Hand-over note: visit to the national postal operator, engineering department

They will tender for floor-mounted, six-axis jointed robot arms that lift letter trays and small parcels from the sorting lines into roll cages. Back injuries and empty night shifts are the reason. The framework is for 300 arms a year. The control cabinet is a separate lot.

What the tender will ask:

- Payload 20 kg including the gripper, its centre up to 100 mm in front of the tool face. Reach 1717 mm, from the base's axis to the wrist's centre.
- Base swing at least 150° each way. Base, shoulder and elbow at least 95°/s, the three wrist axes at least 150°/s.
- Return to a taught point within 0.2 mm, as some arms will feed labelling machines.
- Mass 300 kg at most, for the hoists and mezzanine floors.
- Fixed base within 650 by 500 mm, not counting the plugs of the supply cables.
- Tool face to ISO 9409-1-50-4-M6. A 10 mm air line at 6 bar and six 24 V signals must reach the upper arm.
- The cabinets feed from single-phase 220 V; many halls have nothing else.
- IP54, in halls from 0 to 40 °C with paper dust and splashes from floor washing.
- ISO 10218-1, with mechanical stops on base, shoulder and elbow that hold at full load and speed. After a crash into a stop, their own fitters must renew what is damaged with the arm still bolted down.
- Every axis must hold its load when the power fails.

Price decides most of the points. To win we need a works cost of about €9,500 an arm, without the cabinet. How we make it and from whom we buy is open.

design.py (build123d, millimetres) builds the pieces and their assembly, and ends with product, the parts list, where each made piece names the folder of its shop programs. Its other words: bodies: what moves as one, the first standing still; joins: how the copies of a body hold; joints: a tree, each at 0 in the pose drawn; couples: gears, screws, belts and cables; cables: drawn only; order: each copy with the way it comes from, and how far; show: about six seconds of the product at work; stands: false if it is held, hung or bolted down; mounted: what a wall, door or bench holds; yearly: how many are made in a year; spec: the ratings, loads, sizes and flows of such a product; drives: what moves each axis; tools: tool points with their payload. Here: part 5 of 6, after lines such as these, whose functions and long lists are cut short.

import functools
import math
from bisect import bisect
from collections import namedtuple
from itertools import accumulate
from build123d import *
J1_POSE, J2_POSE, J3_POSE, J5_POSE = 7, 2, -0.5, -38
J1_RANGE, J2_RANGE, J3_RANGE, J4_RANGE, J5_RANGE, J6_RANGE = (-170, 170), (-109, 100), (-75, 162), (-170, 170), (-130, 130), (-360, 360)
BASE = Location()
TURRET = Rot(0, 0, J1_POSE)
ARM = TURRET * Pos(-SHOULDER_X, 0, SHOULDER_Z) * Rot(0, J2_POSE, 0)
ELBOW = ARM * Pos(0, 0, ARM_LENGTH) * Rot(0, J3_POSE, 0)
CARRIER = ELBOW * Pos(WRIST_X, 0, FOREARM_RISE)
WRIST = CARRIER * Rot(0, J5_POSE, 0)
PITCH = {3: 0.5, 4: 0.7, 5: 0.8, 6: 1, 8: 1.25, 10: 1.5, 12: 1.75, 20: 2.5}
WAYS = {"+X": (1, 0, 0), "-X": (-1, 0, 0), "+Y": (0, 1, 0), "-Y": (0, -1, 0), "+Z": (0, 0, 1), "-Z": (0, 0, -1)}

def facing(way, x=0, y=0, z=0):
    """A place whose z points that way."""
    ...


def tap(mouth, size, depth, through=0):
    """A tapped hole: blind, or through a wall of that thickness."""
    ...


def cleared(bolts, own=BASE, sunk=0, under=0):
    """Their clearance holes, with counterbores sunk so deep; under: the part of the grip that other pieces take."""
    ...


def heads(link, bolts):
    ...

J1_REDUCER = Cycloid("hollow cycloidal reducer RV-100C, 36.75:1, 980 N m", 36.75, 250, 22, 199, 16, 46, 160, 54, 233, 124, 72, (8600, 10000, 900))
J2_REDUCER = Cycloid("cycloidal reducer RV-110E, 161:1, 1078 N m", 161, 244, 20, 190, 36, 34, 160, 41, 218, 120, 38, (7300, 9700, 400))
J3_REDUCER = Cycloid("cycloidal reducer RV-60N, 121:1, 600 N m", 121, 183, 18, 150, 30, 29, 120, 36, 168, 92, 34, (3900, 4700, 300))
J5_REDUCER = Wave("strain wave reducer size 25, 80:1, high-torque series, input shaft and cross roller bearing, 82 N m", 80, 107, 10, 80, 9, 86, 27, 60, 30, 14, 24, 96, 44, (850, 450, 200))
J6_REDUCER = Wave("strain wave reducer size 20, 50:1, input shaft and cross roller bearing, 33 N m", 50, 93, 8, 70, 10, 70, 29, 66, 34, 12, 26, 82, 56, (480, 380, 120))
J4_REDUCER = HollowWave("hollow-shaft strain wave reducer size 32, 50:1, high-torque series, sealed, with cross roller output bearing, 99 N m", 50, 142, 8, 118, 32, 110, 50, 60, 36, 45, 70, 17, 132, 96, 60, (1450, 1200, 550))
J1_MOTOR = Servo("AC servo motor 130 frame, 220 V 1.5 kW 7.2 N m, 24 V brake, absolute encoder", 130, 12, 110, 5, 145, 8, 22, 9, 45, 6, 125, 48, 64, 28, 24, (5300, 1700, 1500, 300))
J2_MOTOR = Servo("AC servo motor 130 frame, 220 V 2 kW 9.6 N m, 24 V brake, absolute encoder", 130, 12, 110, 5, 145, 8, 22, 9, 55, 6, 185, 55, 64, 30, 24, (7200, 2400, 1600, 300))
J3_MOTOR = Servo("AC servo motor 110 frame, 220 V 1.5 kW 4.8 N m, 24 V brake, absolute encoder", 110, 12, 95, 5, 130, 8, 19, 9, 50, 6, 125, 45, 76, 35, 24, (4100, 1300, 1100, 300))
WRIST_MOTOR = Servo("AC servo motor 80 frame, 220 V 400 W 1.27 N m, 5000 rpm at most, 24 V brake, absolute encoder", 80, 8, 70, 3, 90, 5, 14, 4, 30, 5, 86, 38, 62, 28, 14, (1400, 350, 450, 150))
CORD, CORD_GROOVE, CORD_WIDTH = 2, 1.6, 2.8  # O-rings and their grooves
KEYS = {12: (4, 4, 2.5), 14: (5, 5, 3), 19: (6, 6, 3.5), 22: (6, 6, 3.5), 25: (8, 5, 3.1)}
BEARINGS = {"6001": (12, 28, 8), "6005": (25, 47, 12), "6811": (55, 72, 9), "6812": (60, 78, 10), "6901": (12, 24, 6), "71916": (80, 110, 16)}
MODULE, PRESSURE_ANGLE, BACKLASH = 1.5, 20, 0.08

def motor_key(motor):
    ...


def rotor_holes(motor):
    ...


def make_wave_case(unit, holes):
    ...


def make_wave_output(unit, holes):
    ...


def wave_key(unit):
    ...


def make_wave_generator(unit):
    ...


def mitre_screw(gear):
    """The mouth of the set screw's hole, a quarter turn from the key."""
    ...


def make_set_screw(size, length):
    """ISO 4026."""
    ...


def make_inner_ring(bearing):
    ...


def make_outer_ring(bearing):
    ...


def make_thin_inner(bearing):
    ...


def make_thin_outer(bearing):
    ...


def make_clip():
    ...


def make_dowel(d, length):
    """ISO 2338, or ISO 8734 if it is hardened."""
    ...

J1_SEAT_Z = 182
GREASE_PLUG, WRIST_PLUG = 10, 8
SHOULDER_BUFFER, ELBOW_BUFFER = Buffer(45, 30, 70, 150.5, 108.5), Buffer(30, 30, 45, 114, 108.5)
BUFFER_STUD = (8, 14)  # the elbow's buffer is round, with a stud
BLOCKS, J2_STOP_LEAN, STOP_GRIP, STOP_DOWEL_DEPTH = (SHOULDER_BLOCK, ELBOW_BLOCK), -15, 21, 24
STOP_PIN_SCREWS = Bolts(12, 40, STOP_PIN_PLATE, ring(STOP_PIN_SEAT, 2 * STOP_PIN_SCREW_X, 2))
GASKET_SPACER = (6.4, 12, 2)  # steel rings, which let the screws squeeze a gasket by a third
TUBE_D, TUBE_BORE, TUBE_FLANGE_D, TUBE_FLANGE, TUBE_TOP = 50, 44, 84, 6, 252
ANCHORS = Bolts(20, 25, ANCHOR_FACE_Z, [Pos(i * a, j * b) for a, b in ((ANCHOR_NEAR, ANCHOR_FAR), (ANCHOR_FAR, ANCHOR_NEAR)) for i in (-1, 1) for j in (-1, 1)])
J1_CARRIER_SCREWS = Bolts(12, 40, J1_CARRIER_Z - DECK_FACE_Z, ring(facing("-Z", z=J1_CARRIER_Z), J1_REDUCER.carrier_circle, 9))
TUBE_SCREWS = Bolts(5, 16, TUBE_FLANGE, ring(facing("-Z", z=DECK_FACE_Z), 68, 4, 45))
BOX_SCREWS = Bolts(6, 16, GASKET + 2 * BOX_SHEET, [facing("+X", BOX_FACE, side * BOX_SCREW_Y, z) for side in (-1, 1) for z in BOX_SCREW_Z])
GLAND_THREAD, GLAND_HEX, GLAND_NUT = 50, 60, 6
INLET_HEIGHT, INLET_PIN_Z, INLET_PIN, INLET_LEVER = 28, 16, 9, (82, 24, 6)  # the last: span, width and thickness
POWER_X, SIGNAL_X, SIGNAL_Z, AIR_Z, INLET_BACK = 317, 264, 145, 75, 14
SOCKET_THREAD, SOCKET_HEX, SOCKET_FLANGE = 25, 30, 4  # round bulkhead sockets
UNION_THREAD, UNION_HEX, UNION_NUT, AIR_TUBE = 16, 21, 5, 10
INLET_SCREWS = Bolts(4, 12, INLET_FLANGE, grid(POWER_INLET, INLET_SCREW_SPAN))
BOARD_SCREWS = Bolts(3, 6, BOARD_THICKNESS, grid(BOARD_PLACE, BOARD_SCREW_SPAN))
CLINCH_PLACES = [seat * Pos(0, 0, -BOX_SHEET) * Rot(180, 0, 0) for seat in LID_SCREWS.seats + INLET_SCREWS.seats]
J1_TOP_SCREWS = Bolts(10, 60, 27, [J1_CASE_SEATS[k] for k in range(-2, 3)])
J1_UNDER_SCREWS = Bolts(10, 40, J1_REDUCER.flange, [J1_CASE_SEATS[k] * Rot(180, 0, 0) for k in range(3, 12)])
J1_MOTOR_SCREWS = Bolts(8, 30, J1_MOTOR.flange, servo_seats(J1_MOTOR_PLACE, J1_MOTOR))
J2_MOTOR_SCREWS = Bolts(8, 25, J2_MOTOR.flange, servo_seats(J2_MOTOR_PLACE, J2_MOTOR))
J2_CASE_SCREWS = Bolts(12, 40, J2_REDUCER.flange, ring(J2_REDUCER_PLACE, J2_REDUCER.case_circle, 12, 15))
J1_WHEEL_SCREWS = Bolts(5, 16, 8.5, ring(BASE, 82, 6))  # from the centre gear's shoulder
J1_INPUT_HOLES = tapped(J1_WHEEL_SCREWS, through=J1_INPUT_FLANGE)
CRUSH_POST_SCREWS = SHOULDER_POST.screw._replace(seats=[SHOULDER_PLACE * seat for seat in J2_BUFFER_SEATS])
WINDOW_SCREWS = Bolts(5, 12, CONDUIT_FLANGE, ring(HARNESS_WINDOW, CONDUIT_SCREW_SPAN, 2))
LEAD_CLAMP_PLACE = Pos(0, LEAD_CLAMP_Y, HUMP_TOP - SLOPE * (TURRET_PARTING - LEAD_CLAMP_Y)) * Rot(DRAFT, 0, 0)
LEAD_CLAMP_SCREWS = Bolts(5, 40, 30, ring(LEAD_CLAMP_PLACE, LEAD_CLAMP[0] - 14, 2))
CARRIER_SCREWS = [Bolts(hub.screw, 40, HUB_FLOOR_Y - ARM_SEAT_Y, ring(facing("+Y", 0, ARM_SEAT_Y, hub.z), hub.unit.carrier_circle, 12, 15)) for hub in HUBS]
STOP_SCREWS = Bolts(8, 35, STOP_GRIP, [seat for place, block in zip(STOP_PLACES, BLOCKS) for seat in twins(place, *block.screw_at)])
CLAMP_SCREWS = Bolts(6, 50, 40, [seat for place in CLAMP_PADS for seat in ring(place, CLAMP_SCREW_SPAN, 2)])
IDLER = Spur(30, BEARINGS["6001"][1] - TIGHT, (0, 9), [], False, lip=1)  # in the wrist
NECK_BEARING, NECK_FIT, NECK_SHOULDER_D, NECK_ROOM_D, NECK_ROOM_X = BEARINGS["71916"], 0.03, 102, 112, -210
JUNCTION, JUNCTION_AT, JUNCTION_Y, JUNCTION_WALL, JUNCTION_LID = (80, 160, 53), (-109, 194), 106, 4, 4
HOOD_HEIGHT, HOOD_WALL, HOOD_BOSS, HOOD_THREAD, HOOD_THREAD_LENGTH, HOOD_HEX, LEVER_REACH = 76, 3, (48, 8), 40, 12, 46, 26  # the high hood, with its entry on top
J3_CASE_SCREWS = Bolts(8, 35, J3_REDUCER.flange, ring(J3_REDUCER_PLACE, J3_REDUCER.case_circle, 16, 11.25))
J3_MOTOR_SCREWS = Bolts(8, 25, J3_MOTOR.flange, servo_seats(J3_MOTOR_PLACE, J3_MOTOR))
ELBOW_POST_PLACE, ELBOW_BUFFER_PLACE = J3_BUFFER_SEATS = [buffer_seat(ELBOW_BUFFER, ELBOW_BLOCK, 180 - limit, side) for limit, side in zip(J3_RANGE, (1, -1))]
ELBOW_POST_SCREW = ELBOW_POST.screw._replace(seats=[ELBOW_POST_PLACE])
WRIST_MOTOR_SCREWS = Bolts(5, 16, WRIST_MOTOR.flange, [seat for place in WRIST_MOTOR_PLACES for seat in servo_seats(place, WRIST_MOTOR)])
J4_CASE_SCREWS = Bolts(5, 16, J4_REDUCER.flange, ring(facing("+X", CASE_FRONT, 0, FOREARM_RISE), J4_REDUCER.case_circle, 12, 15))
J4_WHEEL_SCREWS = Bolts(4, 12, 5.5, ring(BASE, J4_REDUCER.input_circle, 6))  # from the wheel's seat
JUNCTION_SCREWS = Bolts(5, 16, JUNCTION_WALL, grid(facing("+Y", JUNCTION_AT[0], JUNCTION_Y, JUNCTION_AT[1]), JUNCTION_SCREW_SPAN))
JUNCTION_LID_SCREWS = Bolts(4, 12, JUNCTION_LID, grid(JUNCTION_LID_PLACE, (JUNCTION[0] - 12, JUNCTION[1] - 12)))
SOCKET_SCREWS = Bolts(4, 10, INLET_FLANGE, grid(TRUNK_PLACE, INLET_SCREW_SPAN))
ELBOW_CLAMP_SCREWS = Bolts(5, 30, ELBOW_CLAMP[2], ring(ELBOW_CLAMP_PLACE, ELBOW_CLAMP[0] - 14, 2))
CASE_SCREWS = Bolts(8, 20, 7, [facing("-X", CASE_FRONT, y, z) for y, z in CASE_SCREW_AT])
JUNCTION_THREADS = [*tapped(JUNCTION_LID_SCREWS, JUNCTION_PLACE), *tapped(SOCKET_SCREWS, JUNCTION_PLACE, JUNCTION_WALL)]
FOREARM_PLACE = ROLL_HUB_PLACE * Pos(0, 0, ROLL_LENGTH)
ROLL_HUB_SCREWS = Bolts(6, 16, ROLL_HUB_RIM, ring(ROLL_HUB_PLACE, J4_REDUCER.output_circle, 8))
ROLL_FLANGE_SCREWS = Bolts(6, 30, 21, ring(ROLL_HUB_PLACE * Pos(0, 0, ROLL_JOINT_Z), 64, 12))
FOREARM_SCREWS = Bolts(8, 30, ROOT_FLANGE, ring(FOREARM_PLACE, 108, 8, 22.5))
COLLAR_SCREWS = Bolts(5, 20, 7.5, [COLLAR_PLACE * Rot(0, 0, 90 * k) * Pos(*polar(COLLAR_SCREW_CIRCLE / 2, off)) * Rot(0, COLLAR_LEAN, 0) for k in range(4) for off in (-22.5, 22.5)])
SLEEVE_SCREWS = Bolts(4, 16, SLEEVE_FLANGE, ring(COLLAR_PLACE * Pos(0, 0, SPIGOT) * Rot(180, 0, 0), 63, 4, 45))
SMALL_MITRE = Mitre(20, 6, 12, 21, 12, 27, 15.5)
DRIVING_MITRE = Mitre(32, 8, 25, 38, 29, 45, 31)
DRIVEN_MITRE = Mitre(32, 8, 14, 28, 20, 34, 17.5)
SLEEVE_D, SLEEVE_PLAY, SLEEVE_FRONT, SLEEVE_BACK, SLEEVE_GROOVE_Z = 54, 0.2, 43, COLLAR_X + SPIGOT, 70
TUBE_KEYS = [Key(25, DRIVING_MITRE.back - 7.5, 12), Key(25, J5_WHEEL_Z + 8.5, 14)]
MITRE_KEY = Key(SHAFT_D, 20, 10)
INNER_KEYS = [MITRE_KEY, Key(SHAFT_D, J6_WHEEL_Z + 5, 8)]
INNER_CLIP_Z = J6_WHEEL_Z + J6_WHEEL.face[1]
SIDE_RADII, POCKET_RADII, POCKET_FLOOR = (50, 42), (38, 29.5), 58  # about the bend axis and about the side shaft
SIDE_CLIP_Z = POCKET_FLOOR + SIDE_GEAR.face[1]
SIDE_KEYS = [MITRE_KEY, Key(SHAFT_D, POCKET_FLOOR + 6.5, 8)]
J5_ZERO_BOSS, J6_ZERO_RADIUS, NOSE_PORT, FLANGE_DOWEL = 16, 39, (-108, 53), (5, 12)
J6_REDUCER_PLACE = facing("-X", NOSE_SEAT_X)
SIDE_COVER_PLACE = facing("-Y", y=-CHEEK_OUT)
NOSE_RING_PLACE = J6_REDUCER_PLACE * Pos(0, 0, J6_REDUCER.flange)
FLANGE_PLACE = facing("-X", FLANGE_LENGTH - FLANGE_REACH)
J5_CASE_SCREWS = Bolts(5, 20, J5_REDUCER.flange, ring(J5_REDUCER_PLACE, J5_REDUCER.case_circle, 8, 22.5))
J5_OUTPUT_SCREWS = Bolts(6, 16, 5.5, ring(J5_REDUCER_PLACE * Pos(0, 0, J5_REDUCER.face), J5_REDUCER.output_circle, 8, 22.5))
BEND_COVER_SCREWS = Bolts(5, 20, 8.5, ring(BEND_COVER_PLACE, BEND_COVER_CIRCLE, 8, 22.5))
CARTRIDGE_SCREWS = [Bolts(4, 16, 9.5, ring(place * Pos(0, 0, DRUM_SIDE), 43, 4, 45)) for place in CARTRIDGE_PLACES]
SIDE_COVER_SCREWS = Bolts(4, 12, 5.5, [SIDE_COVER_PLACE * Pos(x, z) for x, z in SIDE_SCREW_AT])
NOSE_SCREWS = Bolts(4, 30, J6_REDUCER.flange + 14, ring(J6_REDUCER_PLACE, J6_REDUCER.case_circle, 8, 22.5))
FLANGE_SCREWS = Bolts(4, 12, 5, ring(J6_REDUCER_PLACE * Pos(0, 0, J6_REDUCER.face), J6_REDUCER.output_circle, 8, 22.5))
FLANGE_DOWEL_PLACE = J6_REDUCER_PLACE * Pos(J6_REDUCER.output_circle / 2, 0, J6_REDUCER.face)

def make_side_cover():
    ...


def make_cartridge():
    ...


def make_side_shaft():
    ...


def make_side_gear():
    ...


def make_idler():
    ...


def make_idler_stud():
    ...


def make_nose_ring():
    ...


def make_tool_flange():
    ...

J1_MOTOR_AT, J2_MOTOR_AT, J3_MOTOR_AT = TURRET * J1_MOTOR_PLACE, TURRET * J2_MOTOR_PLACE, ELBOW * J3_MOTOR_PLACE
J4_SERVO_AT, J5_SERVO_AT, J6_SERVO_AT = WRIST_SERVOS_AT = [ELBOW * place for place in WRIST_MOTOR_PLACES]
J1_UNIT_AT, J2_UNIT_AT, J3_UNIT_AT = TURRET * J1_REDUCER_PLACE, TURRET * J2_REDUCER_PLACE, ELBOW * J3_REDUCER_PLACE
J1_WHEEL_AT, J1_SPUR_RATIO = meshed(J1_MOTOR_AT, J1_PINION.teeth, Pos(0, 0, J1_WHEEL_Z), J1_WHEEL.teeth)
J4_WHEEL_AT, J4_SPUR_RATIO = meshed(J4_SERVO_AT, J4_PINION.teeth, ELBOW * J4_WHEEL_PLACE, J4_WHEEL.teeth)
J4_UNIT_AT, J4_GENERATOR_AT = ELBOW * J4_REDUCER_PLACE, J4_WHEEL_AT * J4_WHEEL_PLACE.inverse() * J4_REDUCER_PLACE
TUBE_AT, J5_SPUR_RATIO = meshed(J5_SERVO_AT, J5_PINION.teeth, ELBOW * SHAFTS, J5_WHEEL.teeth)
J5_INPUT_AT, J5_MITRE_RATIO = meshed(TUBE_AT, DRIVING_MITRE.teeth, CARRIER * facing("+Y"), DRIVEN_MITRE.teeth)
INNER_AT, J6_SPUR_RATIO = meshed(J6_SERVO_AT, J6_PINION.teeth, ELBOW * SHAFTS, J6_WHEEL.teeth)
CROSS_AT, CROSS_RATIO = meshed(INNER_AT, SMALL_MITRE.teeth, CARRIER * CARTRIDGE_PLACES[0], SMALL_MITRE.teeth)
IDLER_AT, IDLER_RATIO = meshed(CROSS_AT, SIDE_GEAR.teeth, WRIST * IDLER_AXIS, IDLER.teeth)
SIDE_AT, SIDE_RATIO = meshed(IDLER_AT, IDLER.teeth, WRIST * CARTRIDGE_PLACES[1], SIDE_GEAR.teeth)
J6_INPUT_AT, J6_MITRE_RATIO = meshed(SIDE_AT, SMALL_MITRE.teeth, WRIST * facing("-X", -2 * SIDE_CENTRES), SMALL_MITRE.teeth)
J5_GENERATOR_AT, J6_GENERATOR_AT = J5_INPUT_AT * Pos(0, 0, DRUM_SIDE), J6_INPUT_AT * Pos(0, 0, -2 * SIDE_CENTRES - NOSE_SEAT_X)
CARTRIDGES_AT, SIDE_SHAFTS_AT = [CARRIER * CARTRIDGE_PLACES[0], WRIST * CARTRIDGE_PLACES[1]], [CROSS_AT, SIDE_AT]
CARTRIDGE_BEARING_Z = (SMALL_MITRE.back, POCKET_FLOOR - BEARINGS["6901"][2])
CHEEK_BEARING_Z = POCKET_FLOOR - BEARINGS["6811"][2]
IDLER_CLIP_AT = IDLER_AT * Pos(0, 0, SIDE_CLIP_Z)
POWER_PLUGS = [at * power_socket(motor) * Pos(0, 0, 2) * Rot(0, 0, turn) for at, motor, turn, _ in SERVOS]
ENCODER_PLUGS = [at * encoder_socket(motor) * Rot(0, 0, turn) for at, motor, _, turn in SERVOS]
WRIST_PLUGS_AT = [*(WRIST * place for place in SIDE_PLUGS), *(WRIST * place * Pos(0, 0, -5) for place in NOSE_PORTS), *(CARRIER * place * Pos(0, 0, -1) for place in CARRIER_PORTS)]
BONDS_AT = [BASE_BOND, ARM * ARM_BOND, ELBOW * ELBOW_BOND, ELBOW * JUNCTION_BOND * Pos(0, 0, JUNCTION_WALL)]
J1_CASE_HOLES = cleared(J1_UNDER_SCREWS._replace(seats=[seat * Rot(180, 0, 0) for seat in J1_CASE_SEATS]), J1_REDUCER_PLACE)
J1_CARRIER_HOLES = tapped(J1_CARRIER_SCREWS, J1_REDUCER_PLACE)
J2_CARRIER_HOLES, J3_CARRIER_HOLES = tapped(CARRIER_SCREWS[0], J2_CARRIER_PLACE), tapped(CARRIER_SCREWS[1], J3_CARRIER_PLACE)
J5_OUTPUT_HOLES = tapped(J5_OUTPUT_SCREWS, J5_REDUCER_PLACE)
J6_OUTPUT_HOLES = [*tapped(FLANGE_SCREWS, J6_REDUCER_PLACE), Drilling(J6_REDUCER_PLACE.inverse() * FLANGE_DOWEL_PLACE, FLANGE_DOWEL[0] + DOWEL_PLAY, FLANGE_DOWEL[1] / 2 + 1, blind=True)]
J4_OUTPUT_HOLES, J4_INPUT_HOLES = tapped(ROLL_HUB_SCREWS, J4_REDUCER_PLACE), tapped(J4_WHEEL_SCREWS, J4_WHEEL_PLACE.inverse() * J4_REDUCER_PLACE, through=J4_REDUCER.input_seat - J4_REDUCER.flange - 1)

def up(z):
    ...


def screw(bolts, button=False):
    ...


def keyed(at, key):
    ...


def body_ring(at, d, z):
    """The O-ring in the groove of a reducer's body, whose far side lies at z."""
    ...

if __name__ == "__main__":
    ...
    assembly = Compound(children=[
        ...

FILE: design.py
        *[at * screw(J5_OUTPUT_SCREWS) for at in heads(WRIST, J5_OUTPUT_SCREWS)],  # J5 output screw
        *[at * make_cartridge() for at in CARTRIDGES_AT],  # Cartridge
        *[at * screw(bolts) for link, bolts in zip((CARRIER, WRIST), CARTRIDGE_SCREWS) for at in heads(link, bolts)],  # Cartridge screw
        *[at * up(z) * make_inner_ring("6901") for at in CARTRIDGES_AT for z in CARTRIDGE_BEARING_Z],  # Cartridge bearing inner
        *[at * up(z) * make_outer_ring("6901") for at in CARTRIDGES_AT for z in CARTRIDGE_BEARING_Z],  # Cartridge bearing outer
        CARTRIDGES_AT[0] * up(CHEEK_BEARING_Z) * make_thin_inner("6811"),  # Cheek bearing inner-1
        CARTRIDGES_AT[0] * up(CHEEK_BEARING_Z) * make_thin_outer("6811"),  # Cheek bearing outer-1
        *[at * make_side_shaft() for at in SIDE_SHAFTS_AT],  # Side shaft
        *[keyed(at, SIDE_KEYS[1]) for at in SIDE_SHAFTS_AT],  # Side gear key
        *[at * up(POCKET_FLOOR) * make_side_gear() for at in SIDE_SHAFTS_AT],  # Side gear
        IDLER_AT * make_idler_stud(),  # Idler stud-1
        IDLER_CLIP_AT * up(-BEARINGS["6001"][2]) * make_inner_ring("6001"),  # Idler bearing inner-1
        IDLER_CLIP_AT * up(-BEARINGS["6001"][2]) * make_outer_ring("6001"),  # Idler bearing outer-1
        IDLER_CLIP_AT * up(-IDLER.face[1]) * make_idler(),  # Idler-1
        *[at * make_clip() for at in (INNER_AT * up(INNER_CLIP_Z), *(place * up(SIDE_CLIP_Z) for place in SIDE_SHAFTS_AT), IDLER_CLIP_AT)],  # Shaft clip
        WRIST * SIDE_COVER_PLACE * make_side_cover(),  # Side cover-1
        *[at * screw(SIDE_COVER_SCREWS) for at in heads(WRIST, SIDE_COVER_SCREWS)],  # Side cover screw
        *[at * make_set_screw(WRIST_PLUG, 6) for at in WRIST_PLUGS_AT],  # Wrist grease plug
        WRIST * J6_REDUCER_PLACE * make_wave_case(J6_REDUCER, cleared(NOSE_SCREWS._replace(grip=J6_REDUCER.flange), J6_REDUCER_PLACE)),  # J6 reducer case-1
        J6_GENERATOR_AT * make_wave_generator(J6_REDUCER),  # J6 wave generator-1
        WRIST * J6_REDUCER_PLACE * make_wave_output(J6_REDUCER, J6_OUTPUT_HOLES),  # J6 reducer output-1
        body_ring(WRIST * J6_REDUCER_PLACE, J6_REDUCER.inner_d, -5),  # J6 case ring-1
        WRIST * NOSE_RING_PLACE * make_nose_ring(),  # Nose ring-1
        *[at * screw(NOSE_SCREWS) for at in heads(WRIST, NOSE_SCREWS)],  # Nose screw
        WRIST * FLANGE_PLACE * make_tool_flange(),  # Tool flange-1
        WRIST * FLANGE_DOWEL_PLACE * up(-FLANGE_DOWEL[1] / 2) * make_dowel(*FLANGE_DOWEL),  # Flange dowel-1
        *[at * screw(FLANGE_SCREWS) for at in heads(WRIST, FLANGE_SCREWS)],  # Flange screw
    ])


# ---------------------------------------------------------------- the product
WHITE, BLACK, STEEL = "white paint", "black paint", "steel"
IRON, CAST, BAR, GEAR_STEEL, SHAFT_STEEL = "ductile iron", "aluminium A356", "aluminium 6061-T6", "case-hardening steel 16MnCr5", "steel C45"
MADE = {
    "Base": (IRON, WHITE), "Turret": (IRON, WHITE),
    **dict.fromkeys(["Lower arm", "Elbow housing", "Gear cover", "Forearm", "Wrist carrier", "Wrist body", "Side cover"], (CAST, WHITE)),
    **dict.fromkeys(["Connector box", "Box top", "Box bottom", "Box lid", "Gland plate", "Harness tray"], ("steel DC01", WHITE)), **dict.fromkeys(["Shoulder cover", "Elbow cover"], ("aluminium 5052-H32", WHITE)),
    **dict.fromkeys(["Box gasket", "Lid gasket"], ("foam", "black rubber")), "Battery board": ("FR4", "green plastic"),
    **dict.fromkeys(["Bend cover", "Nose ring"], (BAR, WHITE)), "Bearing sleeve": (BAR, "aluminium"), "Roll hub": (SHAFT_STEEL, "blackened steel"), "Roll flange": ("alloy steel 42CrMo4", WHITE),
    **dict.fromkeys(["Stop block", "Elbow stop block"], ("mild steel S235", WHITE)), "Stop pin": ("structural steel S355", "zinc steel"), "Tube liner": ("acetal (POM)", "black plastic"),
    **dict.fromkeys(["Crush post", "Elbow crush post"], ("aluminium 1050-H14", "aluminium")),
    **dict.fromkeys(["J1 pinion", "J1 centre gear", "J4 pinion", "J5 pinion", "J6 pinion", "J4 wheel", "J5 wheel", "J6 wheel", "Side gear", "Idler"], (GEAR_STEEL, STEEL)),
    **dict.fromkeys(["Tube shaft", "Side shaft", "Idler stud", "Cartridge", "J1 end washer", "Wrist end washer"], (SHAFT_STEEL, STEEL)),
    "Inner shaft": ("hardened shaft steel", STEEL), "Cable tube": (SHAFT_STEEL, "blackened steel"), "Tool flange": ("alloy steel 42CrMo4", "blackened steel"),
}
SCREWS = {
    "Anchor screw": ANCHORS, "Box screw": BOX_SCREWS, "Inlet screw": INLET_SCREWS, "Board screw": BOARD_SCREWS, "Tube screw": TUBE_SCREWS,
    "J1 carrier screw": J1_CARRIER_SCREWS, "J1 top screw": J1_TOP_SCREWS, "J1 under screw": J1_UNDER_SCREWS, "J1 motor screw": J1_MOTOR_SCREWS,
    "J2 case screw": J2_CASE_SCREWS, "J2 motor screw": J2_MOTOR_SCREWS, "J2 carrier screw": CARRIER_SCREWS[0], "Stop block screw": STOP_SCREWS,
    "J3 case screw": J3_CASE_SCREWS, "J3 motor screw": J3_MOTOR_SCREWS, "J3 carrier screw": CARRIER_SCREWS[1], "Wrist motor screw": WRIST_MOTOR_SCREWS,
    "Junction screw": JUNCTION_SCREWS, "Junction lid screw": JUNCTION_LID_SCREWS, "Gear cover screw": CASE_SCREWS, "J4 case screw": J4_CASE_SCREWS, "J4 wheel screw": J4_WHEEL_SCREWS, "Roll hub screw": ROLL_HUB_SCREWS,
    "Forearm screw": FOREARM_SCREWS, "Collar screw": COLLAR_SCREWS, "J5 case screw": J5_CASE_SCREWS, "J5 output screw": J5_OUTPUT_SCREWS,
    "Bend cover screw": BEND_COVER_SCREWS, "Cartridge screw": CARTRIDGE_SCREWS[0], "Side cover screw": SIDE_COVER_SCREWS, "Nose screw": NOSE_SCREWS, "Flange screw": FLANGE_SCREWS,
    "J1 centre screw": J1_WHEEL_SCREWS, "Lead clamp screw": LEAD_CLAMP_SCREWS, "Conduit gland screw": WINDOW_SCREWS, "Conduit clamp screw": CLAMP_SCREWS, "Sleeve screw": SLEEVE_SCREWS,
    "Stop pin screw": STOP_PIN_SCREWS, "Crush post screw": CRUSH_POST_SCREWS, "Elbow post screw": ELBOW_POST_SCREW, "Socket screw": SOCKET_SCREWS, "Elbow clamp screw": ELBOW_CLAMP_SCREWS, "Roll flange screw": ROLL_FLANGE_SCREWS,
}
STANDARD = {
    "Anchor washer": "ISO7089 M20", "Clinch nut": "CLINCH M4", "Standoff": "STANDOFF M3x8", "Earth screw": "ISO4762 M6x16", "Earth nut": "ISO4032 M6",
    "Lid screw": "ISO7380 M4x10", "Hub cover screw": "ISO7380 M5x12", "Tray screw": "ISO7380 M5x12", "J1 end screw": "ISO4762 M6x16", "J2 end screw": "ISO4762 M6x60", "J3 end screw": "ISO4762 M6x50",
    "J4 end screw": "ISO4762 M5x40", "J5 end screw": "ISO4762 M5x25", "Grease plug": "ISO4026 M10x10", "Wrist grease plug": "ISO4026 M8x6", "J6 pinion screw": "ISO4026 M4x6",
    "Small mitre screw": "ISO4026 M4x4", "Large mitre screw": "ISO4026 M4x6", "Case dowel": "ISO2338 6x20", "Shaft clip": "DIN6799 10",
    "Roll dowel": "ISO2338 6x16", "Flange dowel": "ISO2338 5x12", "Bond screw": "ISO4762 M6x12", "J1 top nut": "ISO4032 M10", "J2 carrier washer": "ISO7089 M12", "J3 carrier washer": "ISO7089 M10",
    **{f"{name} bearing {half}": f"BEARING {number}" for name, number in (("Tube", 6005), ("Cartridge", 6901), ("Idler", 6001)) for half in ("inner", "outer")},
}
O_RINGS = {
    **{f"{joint} case ring": d - 2 * CORD for joint, d in (("J1", J1_REDUCER.body), ("J2", J2_REDUCER.body), ("J3", J3_REDUCER.body), ("J4", J4_REDUCER.body_d), ("J5", J5_REDUCER.inner_d), ("J6", J6_REDUCER.inner_d))},
    **{f"{joint} carrier ring": unit.hole + 12 for joint, unit in (("J1", J1_REDUCER), ("J2", J2_REDUCER), ("J3", J3_REDUCER))},
    **{f"{name} motor ring": motor.pilot + 3 for name, motor in (("Large", J1_MOTOR), ("J3", J3_MOTOR), ("Wrist", WRIST_MOTOR))},
    "Cable tube ring": TUBE_D - 2 * CORD, "Sleeve ring": SLEEVE_D - 2 * CORD, "J4 output ring": J4_REDUCER.pilot + 10,
}

SHAFT_KEYS = {
    "J1 motor key": motor_key(J1_MOTOR), "J2 motor key": motor_key(J2_MOTOR), "J3 motor key": motor_key(J3_MOTOR), "Wrist motor key": motor_key(WRIST_MOTOR),
    "Driving mitre key": TUBE_KEYS[0], "J5 wheel key": TUBE_KEYS[1], "J6 wheel key": INNER_KEYS[1], "Small mitre key": MITRE_KEY, "Driven mitre key": wave_key(J5_REDUCER), "Side gear key": SIDE_KEYS[1],
}


def spot(at, x=0, y=0, z=0):
    return [round(v, 4) for v in (at * Pos(x, y, z)).position]


def listed_way(at, move):
    return [round(v, 6) for v in (at * Pos(move)).position - at.position]


def way(at, name="+Z"):
    return listed_way(at, WAYS[name])


def bought(name, finish=STEEL, material="steel", grams=None, holes=(), **more):
    threads = [{"male": False, "d": h.thread, "pitch": PITCH[h.thread], "from": spot(h.mouth), "to": spot(h.mouth, z=-h.tapped)} for h in holes if h.thread]
    return {"bought": name, "finish": finish, "material": material, **({"grams": grams} if grams else {}), **({"threads": threads} if threads else {}), **more}


def servo_pieces(name, motor):
    return {f"{name} {part}": bought(motor.name, STEEL if part == "rotor" else BLACK, grams=grams, holes=rotor_holes(motor) * (part == "rotor")) for part, grams in zip(("stator", "rotor", "brake", "encoder"), motor.grams)}


def reducer_pieces(unit, parts):
    return {name: bought(unit.name, grams=grams, holes=holes) for (name, holes), grams in zip(parts.items(), unit.grams)}


def mitre_piece(gear):
    return bought(f"hardened mitre gear, module {MODULE}, {gear.teeth} teeth, bore {gear.bore} with keyway and set screw", holes=[tap(mitre_screw(gear), 4, 0, (gear.hub - gear.bore) / 2)])


def panel_thread(male, z0, z1, d=UNION_THREAD, pitch=1):
    return [{"male": male, "d": d, "pitch": pitch, "from": [0, 0, z0], "to": [0, 0, z1]}]


def rubber(name, material="rubber NBR", **more):
    return bought(name, "black rubber", material, **more)


TRUNK_WAYS = "keyed frame of six modules: 4 poles of 35 A and 20 of 13 A at 500 V, 30 screened ones for signals, and two air ways"
JUNCTION_NAME = f"die-cast junction box IP65 with lid, {JUNCTION[0]}x{JUNCTION[1]}x{JUNCTION[2] + JUNCTION_LID}"
PIECES = {
    **{name: {"folder": name.lower().replace(" ", "_"), "material": material, "finish": finish} for name, (material, finish) in MADE.items()},
    **{name: {"bought": f"ISO4762 M{bolts.size}x{bolts.length}", "finish": WHITE if bolts is SIDE_COVER_SCREWS else "blackened steel"} for name, bolts in SCREWS.items()},
    **{name: {"bought": part} for name, part in STANDARD.items()},
    **{name: {"bought": f"ORING {d}x{CORD}"} for name, d in O_RINGS.items()},
    **{name: bought("parallel key DIN 6885 {}x{}x{}".format(*KEYS[key.shaft][:2], key.length)) for name, key in SHAFT_KEYS.items()},
    **servo_pieces("J1", J1_MOTOR), **servo_pieces("J2", J2_MOTOR), **servo_pieces("J3", J3_MOTOR), **servo_pieces("Wrist", WRIST_MOTOR),
    **reducer_pieces(J1_REDUCER, {"J1 reducer case": J1_CASE_HOLES, "J1 reducer carrier": J1_CARRIER_HOLES, "J1 reducer input": J1_INPUT_HOLES}),
    **reducer_pieces(J2_REDUCER, {"J2 reducer case": [], "J2 reducer carrier": J2_CARRIER_HOLES, "J2 reducer input": []}),
    **reducer_pieces(J3_REDUCER, {"J3 reducer case": [], "J3 reducer carrier": J3_CARRIER_HOLES, "J3 reducer input": []}),
    **reducer_pieces(J4_REDUCER, {"J4 reducer case": [], "J4 reducer output": J4_OUTPUT_HOLES, "J4 wave generator": J4_INPUT_HOLES}),
    **reducer_pieces(J5_REDUCER, {"J5 reducer case": [], "J5 reducer output": J5_OUTPUT_HOLES, "J5 wave generator": []}),
    **reducer_pieces(J6_REDUCER, {"J6 reducer case": [], "J6 reducer output": J6_OUTPUT_HOLES, "J6 wave generator": []}),
    **{f"{name} bearing {half}": bought("thin-section ball bearing {}-2RS C3, {}x{}x{}".format(number, *BEARINGS[number])) for name, number in (("J1", "6812"), ("Cheek", "6811")) for half in ("inner", "outer")},
    **dict.fromkeys(["Neck bearing inner", "Neck bearing outer"], bought("sealed angular contact ball bearing 71916 AC-2RS, 25 deg, {}x{}x{}".format(*NECK_BEARING))), "Neck shim": bought("ground spacer ring 80x88x1"),
    "Small mitre gear": mitre_piece(SMALL_MITRE), "Driving mitre gear": mitre_piece(DRIVING_MITRE), "Driven mitre gear": mitre_piece(DRIVEN_MITRE),
    **dict.fromkeys(["Earth washer", "J1 lock washer"], bought("toothed lock washer DIN 6798 A 6.4", "zinc steel")), "Lock washer": bought("toothed lock washer DIN 6798 A 5.3", "zinc steel"),
    "Needle bearing": bought("drawn cup needle bearing HK 1210"), "Thrust washer": bought("sintered bronze thrust washer 12x24x2", "bronze", "sintered bronze"),
    "Tube seal": rubber("radial shaft seal 50x65x8"), "End cap": rubber("sealing end cap 52x7"), "Core plug": rubber("blanking plug for a 46 hole"),
    "Tube shaft seal": rubber("radial shaft seal 28x40x7"), "Roll hub seal": rubber("radial shaft seal 25x40x7"), "Inner shaft seal": rubber("seal ring G 12x16x3 for needle bearings"), "Mitre shim": bought("ground spacer ring 25x31x3"),
    "Circlip": bought("circlip DIN 472 47x1.75", "blackened steel", "spring steel", flexible=True),
    "Wheel circlip": bought("circlip DIN 471 25x1.2", "blackened steel", "spring steel", flexible=True),
    "Forearm washer": bought("washer ISO 7092 8, 300 HV", "zinc steel"), "Collar washer": bought("washer ISO 7092 5, 300 HV", "zinc steel"),
    "Gasket spacer": bought("spacer ring {}x{}x{}".format(*GASKET_SPACER), "zinc steel"),
    **{name: bought("hardened dowel pin ISO 8734 {}x{}".format(*block.dowel)) for name, block in zip(("Stop block dowel", "Elbow stop dowel"), BLOCKS)},
    "Stop pad": rubber("polyurethane sleeve 24x20 for an 18 pin, 92 Shore A", "TPU"),
    "Elbow buffer": rubber(f"polyurethane crash buffer {ELBOW_BUFFER.width}x{ELBOW_BUFFER.length} with M{BUFFER_STUD[0]} stud, 92 Shore A, 225 J", "TPU", threads=panel_thread(True, 0, -BUFFER_STUD[1], BUFFER_STUD[0], PITCH[BUFFER_STUD[0]])),
    "Lead grommet": rubber("split cable grommet 40, eight ways"),
    "Harness gland": bought("split cable gland M50x1.5 with clamping insert, seven ways", "black plastic", "PA6", threads=panel_thread(True, 0, -12, GLAND_THREAD, 1.5)),
    "Gland nut": bought("gland nut M50x1.5", "black plastic", "PA6", threads=panel_thread(False, 0, GLAND_NUT, GLAND_THREAD, 1.5)),
    "Conduit gland": bought("split flange gland for NW 29 conduit, with clamping insert, three ways", "black plastic", "PA6"),
    "Conduit clamp": bought("pipe clamp DIN 3015-1, group 5, for NW 29 conduit", "black plastic", "PP"), "Lead clamp": bought("split cable clamp block, four ways", "black plastic", "PA6"),
    "Power inlet": bought("heavy-duty bulkhead connector size 24 B with levers, 690 V: 9 poles of 40 A, 9 of 16 A, 12 for the brakes, and earth", "grey paint", "aluminium", 380),
    "Signal inlet": bought("keyed round bulkhead socket M25, 32 poles, screened", BLACK, "aluminium", 45, threads=panel_thread(True, 0, -INLET_BACK, SOCKET_THREAD, 1.5)),
    "Trunk socket": bought(f"heavy-duty bulkhead connector size 24 B with levers and gasket, {TRUNK_WAYS}", "grey paint", "aluminium", 380),
    "Trunk plug": bought(f"heavy-duty hood size 24 B, high, top entry M{HOOD_THREAD}, {TRUNK_WAYS}", "grey paint", "aluminium", 420, threads=panel_thread(False, INLET_HEIGHT + HOOD_HEIGHT, INLET_HEIGHT + HOOD_HEIGHT - HOOD_THREAD_LENGTH, HOOD_THREAD, 1.5)),
    "Hood gland": bought(f"gland M{HOOD_THREAD}x1.5 for NW 29 conduit, with clamping insert, three ways", "black plastic", "PA6", threads=panel_thread(True, 0, -HOOD_THREAD_LENGTH, HOOD_THREAD, 1.5)),
    "Elbow clamp": bought("split cable clamp block, two ways", "black plastic", "PA6"),
    "Socket nut": bought("bulkhead nut M25x1.5", "nickel", "brass", threads=panel_thread(False, 0, UNION_NUT, SOCKET_THREAD, 1.5)),
    "Air union": bought("push-in bulkhead union for 10 mm tube, M16x1", "nickel", "brass", threads=panel_thread(True, 0, -14)),
    "User socket": bought("panel socket M16, 7 poles, 24 V 2 A", "nickel", "brass", threads=panel_thread(True, 0, -14)),
    "Bulkhead nut": bought("bulkhead nut M16x1", "nickel", "brass", threads=panel_thread(False, 0, UNION_NUT)),
    "Large power plug": bought("angled servo power plug M23, 6 poles, 630 V 30 A", BLACK, "aluminium", 110),
    "Long power plug": bought("angled servo power plug M23 with long shell, 6 poles, 630 V 30 A", BLACK, "aluminium", 140),
    "Small power plug": bought("angled servo power plug, 6 poles, 250 V 10 A", BLACK, "aluminium", 35),
    "Encoder plug": bought("angled encoder plug, 8 poles", "nickel", "aluminium", 35),
    "Junction box": bought(JUNCTION_NAME, BLACK, "aluminium", holes=JUNCTION_THREADS),
    "Junction lid": bought(JUNCTION_NAME, BLACK, "aluminium"),
}


def one(*names):
    return [f"{name}-1" for name in names]


def nth(k, *names):
    return [f"{name}-{k}" for name in names]


def many(name, count=0, first=1):
    return [f"{name}-{k}" for k in range(first, first + (count or len(SCREWS[name].seats)))]


def housing(name, k=1):
    return nth(k, f"{name} stator", f"{name} brake", f"{name} encoder")


POWER_PLUG_COPIES = [*many("Large power plug", 2), "Long power plug-1", *many("Small power plug", 3)]
STOP_DOWELS = many("Stop block dowel", 2) + many("Elbow stop dowel", 2)
BODIES = {
    "base": [],
    "turret": [*one("Turret", "J1 reducer case", "J1 case ring", "J1 bearing outer", "Tube seal", "J2 reducer case", "J2 case ring", "Stop pad", "Stop pin", "Lead clamp", "Conduit gland"), *housing("J1"), *housing("J2"),
               *[copy for name in ("J1 top", "J1 under", "J1 motor", "J2 case", "J2 motor", "Stop pin", "Crush post", "Lead clamp", "Conduit gland") for copy in many(f"{name} screw")], *many("J1 top nut", 5), *many("Large motor ring", 2),
               *many("Crush post", 2), *many("Grease plug", 2, 2), *many("Large power plug", 2), *many("Encoder plug", 2)],
    "J1 centre gear": [*one("J1 reducer input", "J1 centre gear", "J1 bearing inner"), *many("J1 centre screw")],
    "J1 rotor": one("J1 rotor", "J1 motor key", "J1 pinion", "J1 end washer", "J1 lock washer", "J1 end screw"),
    "J2 rotor": one("J2 rotor", "J2 motor key", "J2 reducer input", "J2 end screw"),
    "lower arm": [*one("Lower arm", "J2 reducer carrier", "J2 carrier ring", "J3 reducer carrier", "J3 carrier ring", "Shoulder cover", "Elbow cover"), *many("J2 carrier screw"), *many("J3 carrier screw"),
                  *many("J2 carrier washer", 12), *many("J3 carrier washer", 12), *many("Hub cover screw", 12), *many("Lock washer", 12, 5), *one("Stop block", "Elbow stop block"), *STOP_DOWELS, *many("Stop block screw"), *many("Core plug", 4),
                  *many("Conduit clamp", 2), *many("Conduit clamp screw"), *nth(2, "Bond screw", "Earth washer"), *many("Grease plug", 2, 4)],
    "J3 rotor": one("J3 rotor", "J3 motor key", "J3 reducer input", "J3 end screw"),
    "elbow": [*one("Elbow housing", "J3 reducer case", "J3 case ring", "J3 motor ring", "Junction box", "Junction lid", "Lead grommet", "User socket", "Trunk socket", "Trunk plug", "Hood gland", "Elbow clamp", "Gear cover", "J4 reducer case", "J4 case ring", "Neck bearing outer"),
              *housing("J3"), *[copy for k in (1, 2, 3) for copy in housing("Wrist", k)], *many("Wrist motor ring", 3), "Long power plug-1", *many("Small power plug", 3), *many("Encoder plug", 4, 3),
              "Air union-2", "Earth nut-2", *many("Bulkhead nut", 2, 2), *many("Lock washer", 4, 17),
              *one("Elbow crush post", "Elbow post screw", "Elbow buffer"), *many("Grease plug", 3, 6), *many("Bond screw", 2, 3), *many("Earth washer", 2, 3), *many("Case dowel", 2),
              *[copy for name in ("J3 case", "J3 motor", "Wrist motor", "Junction", "Junction lid", "Elbow clamp", "Socket", "Gear cover", "J4 case") for copy in many(f"{name} screw")]],
    "J4 rotor": one("Wrist rotor", "Wrist motor key", "J4 pinion", "Wrist end washer", "J4 end screw"),
    "J4 input": [*one("J4 wave generator", "J4 wheel"), *many("J4 wheel screw")],
    "forearm": [*one("Forearm", "J4 reducer output", "J4 output ring", "Roll hub", "Roll hub seal", "Roll flange", "Neck shim", "Neck bearing inner", "Bearing sleeve", "Sleeve ring", "Circlip", "Tube shaft seal", "Wrist carrier", "End cap", "J5 reducer case", "J5 case ring", "Cartridge", "Cheek bearing inner"),
                *many("Wrist grease plug", 2, 6), *many("Forearm washer", 8), *many("Collar washer", 8), *many("Roll dowel", 2), *many("Tube bearing outer", 2), *many("Cartridge bearing outer", 2),
                *[copy for name in ("Roll hub", "Roll flange", "Forearm", "Sleeve", "Collar", "J5 case", "Cartridge") for copy in many(f"{name} screw")]],
    "J5 rotor": [*nth(2, "Wrist rotor", "Wrist motor key", "Wrist end washer"), *one("J5 pinion", "J5 end screw")],
    "tube shaft": [*one("Tube shaft", "Driving mitre key", "Driving mitre gear", "Mitre shim", "Large mitre screw", "J5 wheel key", "J5 wheel"), *many("Wheel circlip", 2), *many("Tube bearing inner", 2), *many("Needle bearing", 2), *many("Inner shaft seal", 2)],
    "J5 input": [*one("J5 wave generator", "Driven mitre gear", "Driven mitre key"), "Large mitre screw-2"],
    "J6 rotor": [*nth(3, "Wrist rotor", "Wrist motor key"), *one("J6 pinion", "J6 pinion screw")],
    "inner shaft": [*one("Inner shaft", "J6 wheel key", "J6 wheel", "Shaft clip", "Small mitre gear", "Small mitre key", "Small mitre screw"), *many("Thrust washer", 2)],
    "cross shaft": [*one("Side shaft", "Side gear key", "Side gear"), *nth(2, "Small mitre gear", "Small mitre key", "Small mitre screw", "Shaft clip"), *many("Cartridge bearing inner", 2)],
    "wrist": [*one("Wrist body", "J5 reducer output", "Bend cover", "Cheek bearing outer", "Idler stud", "Idler bearing inner", "Side cover", "J6 reducer case", "J6 case ring", "Nose ring"), "Cartridge-2", "Shaft clip-4",
              *many("Bend cover screw"), *many("J5 output screw"), *many("Cartridge screw", 4, 5), *many("Cartridge bearing outer", 2, 3), *many("Side cover screw"), *many("Wrist grease plug", 5), *many("Nose screw")],
    "idler": one("Idler", "Idler bearing outer"),
    "side shaft": [*nth(2, "Side shaft", "Side gear key", "Side gear"), *nth(3, "Small mitre gear", "Small mitre key", "Small mitre screw", "Shaft clip"), *many("Cartridge bearing inner", 2, 3)],
    "J6 input": ["J6 wave generator-1", *nth(4, "Small mitre gear", "Small mitre key", "Small mitre screw")],
    "flange": [*one("J6 reducer output", "Tool flange", "Flange dowel"), *many("Flange screw")],
}


def joined(how, piece, *others):
    return [[other, piece, how] for other in others]


# Flange sealant lies in the milled joints round grease (gear cover, cartridges, side cover, nose) and under both hub covers,
# and thread locker on every end screw, set screw and screw that goes through into grease or into a box; neither is listed as a join
JOINS = [
    *joined("weld", "Connector box-1", "Box top-1", "Box bottom-1"), *joined("press", "Connector box-1", *many("Clinch nut", len(CLINCH_PLACES))), *joined("press", "Box lid-1", *many("Standoff", 4)),
    ["Tube seal-1", "Turret-1", "press"], ["Stop pad-1", "Stop pin-1", "press"], ["J1 bearing inner-1", "J1 reducer input-1", "press"], ["Tube liner-1", "Cable tube-1", "press"],
    *joined("press", "Lower arm-1", *many("Core plug", 4), *STOP_DOWELS), *joined("press", "Elbow housing-1", *many("Case dowel", 2)),
    ["Lead grommet-1", "Junction box-1", "snap"],
    # The plugs are pushed on and then locked by their coupling nuts or latches
    *[[plug, stator, "press"] for plug, stator in zip(POWER_PLUG_COPIES, one("J1 stator", "J2 stator", "J3 stator") + many("Wrist stator", 3))],
    *[[plug, encoder, "press"] for plug, encoder in zip(many("Encoder plug", 6), one("J1 encoder", "J2 encoder", "J3 encoder") + many("Wrist encoder", 3))],
    ["Trunk plug-1", "Trunk socket-1", "press"],
    ["End cap-1", "Wrist carrier-1", "press"], ["Roll hub seal-1", "Roll hub-1", "press"], *joined("press", "Forearm-1", *many("Roll dowel", 2)),
    ["Neck bearing inner-1", "Roll flange-1", "press"], ["Neck bearing outer-1", "Gear cover-1", "press"],
    *joined("press", "Bearing sleeve-1", "Tube bearing outer-1", "Tube shaft seal-1"), ["Circlip-1", "Bearing sleeve-1", "snap"], ["Flange dowel-1", "Tool flange-1", "press"],
    *joined("press", "Tube shaft-1", *many("Tube bearing inner", 2), *many("Needle bearing", 2), *many("Inner shaft seal", 2)),
    *joined("press", "Cartridge-1", *many("Cartridge bearing outer", 2)), *joined("press", "Cartridge-2", *many("Cartridge bearing outer", 2, 3)),
    *joined("press", "Side shaft-1", *many("Cartridge bearing inner", 2)), *joined("press", "Side shaft-2", *many("Cartridge bearing inner", 2, 3)),
    *joined("press", "Wrist body-1", "Cheek bearing outer-1", "Idler stud-1"), ["Idler bearing outer-1", "Idler-1", "press"],
    *joined("snap", "Tube shaft-1", *many("Wheel circlip", 2)),
    *[[clip, shaft, "snap"] for clip, shaft in zip(many("Shaft clip", 4), ("Inner shaft-1", "Side shaft-1", "Side shaft-2", "Idler stud-1"))],
]


def hinge(name, on, moves, at, limits=None, pose=0):
    return {"name": name, "type": "hinge", "on": on, "moves": moves, "at": spot(at), "axis": way(at), **({"range": [limit - pose for limit in limits]} if limits else {})}


def spinner(name, on, at):
    return hinge(name, on, name, at)


JOINTS = [
    hinge("J1", "base", "turret", up(J1_SEAT_Z), J1_RANGE, J1_POSE), hinge("J2", "turret", "lower arm", J2_UNIT_AT, J2_RANGE, J2_POSE), hinge("J3", "lower arm", "elbow", J3_UNIT_AT, J3_RANGE, J3_POSE),
    hinge("J4", "elbow", "forearm", J4_UNIT_AT, J4_RANGE), hinge("J5", "forearm", "wrist", CARRIER * facing("+Y"), J5_RANGE, J5_POSE), hinge("J6", "wrist", "flange", WRIST * FLANGE_PLACE, J6_RANGE),
    spinner("J1 centre gear", "turret", J1_WHEEL_AT), spinner("J1 rotor", "turret", J1_MOTOR_AT), spinner("J2 rotor", "turret", J2_MOTOR_AT), spinner("J3 rotor", "elbow", J3_MOTOR_AT),
    spinner("J4 input", "elbow", J4_WHEEL_AT), spinner("J4 rotor", "elbow", J4_SERVO_AT),
    spinner("J5 input", "forearm", J5_INPUT_AT), spinner("tube shaft", "forearm", TUBE_AT), spinner("J5 rotor", "elbow", J5_SERVO_AT),
    spinner("J6 input", "wrist", J6_INPUT_AT), spinner("side shaft", "wrist", SIDE_AT), spinner("idler", "wrist", IDLER_AT), spinner("cross shaft", "forearm", CROSS_AT),
    spinner("inner shaft", "forearm", INNER_AT), spinner("J6 rotor", "elbow", J6_SERVO_AT),
]


def couple(follows, drive, ratio, *between, **more):
    return {"follows": follows, "drive": drive, "ratio": ratio, "between": list(between), **more}


# The tube shaft and the inner shaft lie on the roll's axis, so the J5 and J6 motors follow J4 as well as their shafts, turn for turn of their wheels.
# The idler rides on the wrist and the cross shaft lies on the bend axis, so the cross shaft follows J5 as well as the idler. The controller adds these shares;
# a couple has one driver, so only each axis's own share is listed
COUPLES = [
    couple("J1 centre gear", "J1", -J1_REDUCER.ratio, "J1 reducer input-1", "J1 reducer carrier-1", unit=True),
    couple("J1 rotor", "J1 centre gear", 1 / J1_SPUR_RATIO, "J1 pinion-1", "J1 centre gear-1"),
    couple("J2 rotor", "J2", J2_REDUCER.ratio, "J2 reducer input-1", "J2 reducer carrier-1", unit=True),
    couple("J3 rotor", "J3", -J3_REDUCER.ratio, "J3 reducer input-1", "J3 reducer carrier-1", unit=True),
    couple("J4 input", "J4", J4_REDUCER.ratio, "J4 wave generator-1", "J4 reducer output-1", unit=True),
    couple("J4 rotor", "J4 input", 1 / J4_SPUR_RATIO, "J4 pinion-1", "J4 wheel-1"),
    couple("J5 input", "J5", -J5_REDUCER.ratio, "J5 wave generator-1", "J5 reducer output-1", unit=True),
    couple("tube shaft", "J5 input", 1 / J5_MITRE_RATIO, "Driving mitre gear-1", "Driven mitre gear-1"),
    couple("J5 rotor", "tube shaft", 1 / J5_SPUR_RATIO, "J5 pinion-1", "J5 wheel-1"),
    couple("J6 input", "J6", -J6_REDUCER.ratio, "J6 wave generator-1", "J6 reducer output-1", unit=True),
    couple("side shaft", "J6 input", 1 / J6_MITRE_RATIO, "Small mitre gear-3", "Small mitre gear-4"),
    couple("idler", "side shaft", 1 / SIDE_RATIO, "Idler-1", "Side gear-2"),
    couple("cross shaft", "idler", 1 / IDLER_RATIO, "Side gear-1", "Idler-1"),
    couple("inner shaft", "cross shaft", 1 / CROSS_RATIO, "Small mitre gear-1", "Small mitre gear-2"),
    couple("J6 rotor", "inner shaft", 1 / J6_SPUR_RATIO, "J6 pinion-1", "J6 wheel-1"),
]


# ---------------------------------------------------------------- order of assembly
def put(copies, at=None, name="+Z", travel=60):
    """A step: these come from that way of the frame at."""
    return {"put": [copies] if isinstance(copies, str) else copies, **({"from": way(at, name), "travel": travel} if at else {})}


def slid_in(name, flange, along):
    """Washers and screws that are laid against the forearm from the side, then slid up to their flange."""
    moves = [(Plane(seat).z_dir, seat.position - flange.position) for seat in SCREWS[f"{name} screw"].seats]
    return [{"put": [f"{name} {kind}-{k + 1}"], "path": [listed_way(ELBOW, back * length), listed_way(ELBOW, out)]} for k, (back, out) in enumerate(moves) for kind, length in (("washer", 3), ("screw", along))]


def group(name, *steps):
    return {"group": name, "steps": list(steps)}


def bearing(name, k=1):
    return nth(k, f"{name} bearing inner", f"{name} bearing outer")


def servo_group(joint, name, k, at, ring_copy, *fitted, more=()):
    """A motor with its O-ring, its key and what is screwed onto its shaft."""
    return group(f"{joint} motor", put([*housing(name, k), f"{name} rotor-{k}"]), put(ring_copy, at, travel=70), put(f"{name} motor key-{k}", at, "+X", 10), *[put(copy, at, travel=70) for copy in fitted], *more)


def mitre_steps(k, at):
    return [put(f"Small mitre key-{k}", at, "+X", 10), put(f"Small mitre gear-{k}", at, "-Z", 25), put(f"Small mitre screw-{k}", at, "+Y", 10)]


def cartridge_group(k):
    at = SIDE_SHAFTS_AT[k - 1]
    return group(f"cartridge {k}", put(f"Cartridge-{k}"), put(bearing("Cartridge", 2 * k - 1), at, "-Z", 10), put(f"Side shaft-{k}", at, travel=50), put(bearing("Cartridge", 2 * k), at, travel=25), *mitre_steps(k + 1, at))


def bond_steps(k):
    return [put(f"{name}-{k}", BONDS_AT[k - 1], travel=15) for name in ("Earth washer", "Bond screw")]


def side_gear_steps(k):
    at = SIDE_SHAFTS_AT[k - 1]
    return [put(f"Side gear key-{k}", at, "+X", 4), put(f"Side gear-{k}", at, travel=20), put(f"Shaft clip-{k + 1}", at, "-X", 13)]


ORDER = [
    put("Base-1"),
    group("J1 reducer", put(one("J1 reducer case", "J1 reducer carrier", "J1 reducer input")), put("J1 case ring-1", BASE), put("J1 carrier ring-1", BASE, "-Z", 10),
          put("J1 centre gear-1", BASE, travel=40), put(many("J1 centre screw"), BASE, travel=25), put(bearing("J1"), BASE, travel=15)),
    group("turret", put("Turret-1"), put("Tube seal-1", BASE, "-Z", 80), put("@J1 reducer", BASE, "-Z", 70), put(many("J1 under screw"), BASE, "-Z"), put(many("J1 top screw"), BASE, travel=80), put(many("J1 top nut", 5), BASE, "-Z", 40)),
    group("cable tube", put("Cable tube-1"), put("Cable tube ring-1", BASE, travel=150), put("Tube liner-1", BASE, travel=170)),
    put("@turret", BASE, travel=80), put(many("J1 carrier screw"), BASE, "-Z", 50), put("@cable tube", BASE, "-Z", 270), put(many("Tube screw"), BASE, "-Z", 30),
    put("Harness tray-1", BASE, "-Z", 15), put(many("Lock washer", 4), BASE, "-Z", 10), put(many("Tray screw", 4), BASE, "-Z", 20),
    group("stop pin", put("Stop pin-1"), put("Stop pad-1", BASE, "-Z", 25)), {"put": ["@stop pin"], "path": [listed_way(TURRET, (0, 0, 50)), listed_way(TURRET, (0, 50, 0))]}, put(many("Stop pin screw"), TURRET, "+Y", 50),
    put("Lead clamp-1", LEAD_CLAMP_PLACE, travel=10), put(many("Lead clamp screw"), LEAD_CLAMP_PLACE, travel=65),
    put(many("Anchor washer", 8), BASE, travel=10), put(many("Anchor screw"), BASE, travel=90),
    servo_group("J1", "J1", 1, J1_MOTOR_AT, "Large motor ring-1", *one("J1 pinion", "J1 end washer", "J1 lock washer", "J1 end screw")), put("@J1 motor", BASE, travel=70), put(many("J1 motor screw"), BASE, travel=35),
    group("J2 reducer", put(one("J2 reducer case", "J2 reducer carrier")), put("J2 case ring-1", TURRET, "-Y"), put("J2 carrier ring-1", TURRET, "+Y", 10)),
    put("@J2 reducer", TURRET, "+Y"), put(many("J2 case screw"), TURRET, "+Y"),
    *[put(copy, TURRET * seat, travel=80) for k, seat in enumerate(CRUSH_POST_SCREWS.seats) for copy in nth(k + 1, "Crush post", "Crush post screw")],
    put("Conduit gland-1", TURRET, "+Y", 30), put(many("Conduit gland screw"), TURRET, "+Y", 30),
    group("lower arm", put("Lower arm-1"), put(STOP_DOWELS, ARM, "-Y"), put(one("Stop block", "Elbow stop block"), ARM, "-Y"), put(many("Stop block screw"), ARM, "-Y"),
          put(many("Core plug", 2), ARM, "-Y", 20), put(many("Core plug", 2, 3) + many("Conduit clamp", 2), ARM, "+Y", 20), put(many("Conduit clamp screw"), ARM, "+Y", 75), *bond_steps(2)),
    put("@lower arm", ARM, "+Y"), put(many("J2 carrier washer", 12), ARM, "+Y", 80), put(many("J2 carrier screw"), ARM, "+Y", 120),
    servo_group("J2", "J2", 1, J2_MOTOR_AT, "Large motor ring-2", *one("J2 reducer input", "J2 end screw")), put("@J2 motor", TURRET, "-Y", 140), put(many("J2 motor screw"), TURRET, "-Y", 35),
    group("J3 reducer", put(one("J3 reducer case", "J3 reducer carrier")), put("J3 case ring-1", ELBOW, "-Y"), put("J3 carrier ring-1", ELBOW, "+Y", 10)),
    group("elbow", put("Elbow housing-1"), put("@J3 reducer", ELBOW, "+Y"), put(many("J3 case screw"), ELBOW, "+Y"), put(many("Case dowel", 2), ELBOW, "-X", 20),
          put("Elbow crush post-1", ELBOW * ELBOW_POST_PLACE, travel=20), put("Elbow post screw-1", ELBOW * ELBOW_POST_PLACE), put("Elbow buffer-1", ELBOW * ELBOW_BUFFER_PLACE, travel=20)),
    put("@elbow", ELBOW, "-Y"), put(many("J3 carrier washer", 12), ARM, "+Y", 70), put(many("J3 carrier screw"), ARM, "+Y", 110), put(many("Grease plug", 2, 4), ARM, "+Y", 90),
    put(one("Shoulder cover", "Elbow cover"), ARM, "+Y", 10), put(many("Lock washer", 12, 5), ARM, "+Y", 10), put(many("Hub cover screw", 12), ARM, "+Y", 20),
    servo_group("J3", "J3", 1, J3_MOTOR_AT, "J3 motor ring-1", *one("J3 reducer input", "J3 end screw")), put("@J3 motor", ELBOW, "-Y", 120), put(many("J3 motor screw"), ELBOW, "-Y", 35),
    group("bearing sleeve", put("Bearing sleeve-1"), *[put(copies, TUBE_AT, "-Z", 35) for copies in ("Tube shaft seal-1", bearing("Tube"), "Circlip-1", "Sleeve ring-1")]),
    group("tube shaft", put("Tube shaft-1"), *[put(f"{name}-{k}", TUBE_AT, end, 20) for k, end in ((1, "-Z"), (2, "+Z")) for name in ("Inner shaft seal", "Needle bearing")], put("@bearing sleeve", TUBE_AT, "-Z", 115),
          put("Mitre shim-1", TUBE_AT, "-Z", 25), put("Driving mitre key-1", TUBE_AT, "+X", 6), put("Driving mitre gear-1", TUBE_AT, "-Z", 25), put("Large mitre screw-1", TUBE_AT, "+Y", 10), put(bearing("Tube", 2), TUBE_AT, travel=120)),
    group("inner shaft", put("Inner shaft-1"), *mitre_steps(1, INNER_AT), put("Thrust washer-1", INNER_AT, travel=700)),
    group("forearm tube", put("Forearm-1"), put("Roll dowel-1", ELBOW, "+X", 15), put("Roll dowel-2", ELBOW, "-X", 15)),
    group("roll hub", put("Roll hub-1"), put("Roll hub seal-1", ELBOW, "+X", 15)),
    group("J4 reducer", put(one("J4 reducer case", "J4 reducer output", "J4 wave generator")), put(one("J4 case ring", "J4 output ring"), ELBOW, "-X"), put("@roll hub", ELBOW, "-X", 30), put(many("Roll hub screw"), ELBOW, "-X", 30)),
    group("roll flange", put("Roll flange-1"), put("Neck shim-1", ELBOW, "+X", 25), put(bearing("Neck"), ELBOW, "+X", 25)),
    # The neck is warmed to take its bearing, and the reducer's screws are tightened last, while the flange is turned.
    group("forearm", put("Gear cover-1"), put("@J4 reducer", ELBOW, "+X", 80), put(many("J4 case screw"), ELBOW, "+X", 25), put("@roll flange", ELBOW, "-X", 30), put(many("Roll flange screw"), ELBOW, "-X", 50),
          put("@forearm tube", ELBOW, "-X", 20), *slid_in("Forearm", FOREARM_PLACE, 40), put("@tube shaft", ELBOW, "-X", 570), put(many("Sleeve screw"), ELBOW, "-X", 120),
          put("Wheel circlip-1", ELBOW, "+X", 30), put("J5 wheel key-1", TUBE_AT, "+X", 10), put("J4 wheel-1", ELBOW, "+X", 40), put(many("J4 wheel screw"), ELBOW, "+X", 20), put("J5 wheel-1", ELBOW, "+X", 40), put("Wheel circlip-2", ELBOW, "+X", 10),
          put("@inner shaft", ELBOW, "-X", 700), put("Thrust washer-2", ELBOW, "+X", 30),
          put("J6 wheel key-1", INNER_AT, "+X", 10), put("J6 wheel-1", ELBOW, "+X", 30), put("Shaft clip-1", INNER_AT, "-X", 20)),
    put("@forearm", ELBOW, "-X", 70), put(many("Gear cover screw"), ELBOW, "-X", 30),
    # The wrist is built and tried on the bench.
    group("fork", put("Wrist body-1"), put([*bearing("Cheek"), "Idler stud-1"], CARRIER, "-Y", 30)),
    group("J5 reducer", put(one("J5 reducer case", "J5 reducer output", "J5 wave generator")), put("J5 case ring-1", CARRIER, "-Y", 30), put("Driven mitre key-1", J5_INPUT_AT, "+X", 10),
          put("Driven mitre gear-1", CARRIER, "-Y", 25), put("Large mitre screw-2", J5_INPUT_AT, "+Y", 10)),
    cartridge_group(1), cartridge_group(2), group("idler", put("Idler-1"), put(bearing("Idler"), IDLER_AT, travel=15)),
    group("J6 reducer", put(one("J6 reducer case", "J6 reducer output", "J6 wave generator")), put("J6 case ring-1", WRIST, "+X", 30), *mitre_steps(4, J6_INPUT_AT)),
    group("flange", put("Tool flange-1"), put("Flange dowel-1", WRIST, "+X", 15)),
    group("wrist", put("Wrist carrier-1"), put("End cap-1", ELBOW, "-X", 25), put("Wrist grease plug-6", CARRIER, "-Z", 10), put("Wrist grease plug-7", CARRIER, travel=10), put("@fork", WRIST, "-X", 150),
          put("@cartridge 1", CARRIER, "-Y", 70), put("@cartridge 2", CARRIER, "-Y", 70), put(many("Cartridge screw", 8), CARRIER, "-Y", 40),
          put("@J5 reducer", CARRIER, "+Y", 70), put(many("J5 case screw"), CARRIER, "+Y", 40), put("Bend cover-1", CARRIER, "+Y", 15), put(many("J5 output screw"), CARRIER, "+Y", 30), put(many("Bend cover screw"), CARRIER, "+Y", 30),
          put("@idler", CARRIER, "-Y", 20), put("Shaft clip-4", IDLER_AT, "-X", 13), *side_gear_steps(1), *side_gear_steps(2), put("Side cover-1", CARRIER, "-Y", 15), put(many("Side cover screw") + many("Wrist grease plug", 3), CARRIER, "-Y", 20),
          put("@J6 reducer", WRIST, "-X"), put("Nose ring-1", WRIST, "-X", 35), put(many("Nose screw"), WRIST, "-X", 40), put("@flange", WRIST, "-X", 15), put(many("Flange screw"), WRIST, "-X", 30),
          put("Wrist grease plug-4", WRIST, "-Z", 20), put("Wrist grease plug-5", WRIST, travel=20)),

    put("@wrist", ELBOW, "-X", 135), *[put(f"Collar {kind}-{k + 1}", ELBOW * seat, travel=35) for k, seat in enumerate(COLLAR_SCREWS.seats) for kind in ("washer", "screw")],
    # The box is wired through its open front, and the J3 leads are clamped, before the wrist motors go on.
    group("junction box", put("Junction box-1"), *bond_steps(3), put("Earth nut-2", ELBOW, "-X", 15), put(["Air union-2", "User socket-1"], ELBOW, travel=20), put(many("Bulkhead nut", 2, 2), ELBOW, "-Z", 15)),
    put("@junction box", ELBOW, "+Y", 20), put(many("Lock washer", 4, 17), ELBOW, "+Y", 90), put(many("Junction screw"), ELBOW, "+Y", 100), *bond_steps(4),
    put("Trunk socket-1", ELBOW, "+Y", 25), put(many("Socket screw"), ELBOW, "+Y", 20), put("Lead grommet-1", ELBOW, "+X", 15), put("Elbow clamp-1", ELBOW, travel=10), put(many("Elbow clamp screw"), ELBOW, travel=35),
    put("Junction lid-1", ELBOW, "-X", 20), put(many("Junction lid screw"), ELBOW, "-X", 20),
    servo_group("J4", "Wrist", 1, J4_SERVO_AT, "Wrist motor ring-1", *one("J4 pinion", "Wrist end washer", "J4 end screw")),
    servo_group("J5", "Wrist", 2, J5_SERVO_AT, "Wrist motor ring-2", "J5 pinion-1", "Wrist end washer-2", "J5 end screw-1"),
    servo_group("J6", "Wrist", 3, J6_SERVO_AT, "Wrist motor ring-3", "J6 pinion-1", more=[put("J6 pinion screw-1", J6_SERVO_AT, "+Y", 10)]),
    *[put(f"@{joint} motor", ELBOW, "+X", 80) for joint in ("J4", "J5", "J6")], put(many("Wrist motor screw"), ELBOW, "+X", 20),
    group("trunk plug", put("Trunk plug-1"), put("Hood gland-1", ELBOW, "+Y", 20)), put("@trunk plug", ELBOW, "+Y", 30),
    *[put(copy, at, travel=15) for copy, at in zip(POWER_PLUG_COPIES + many("Encoder plug", 6), POWER_PLUGS + ENCODER_PLUGS)],
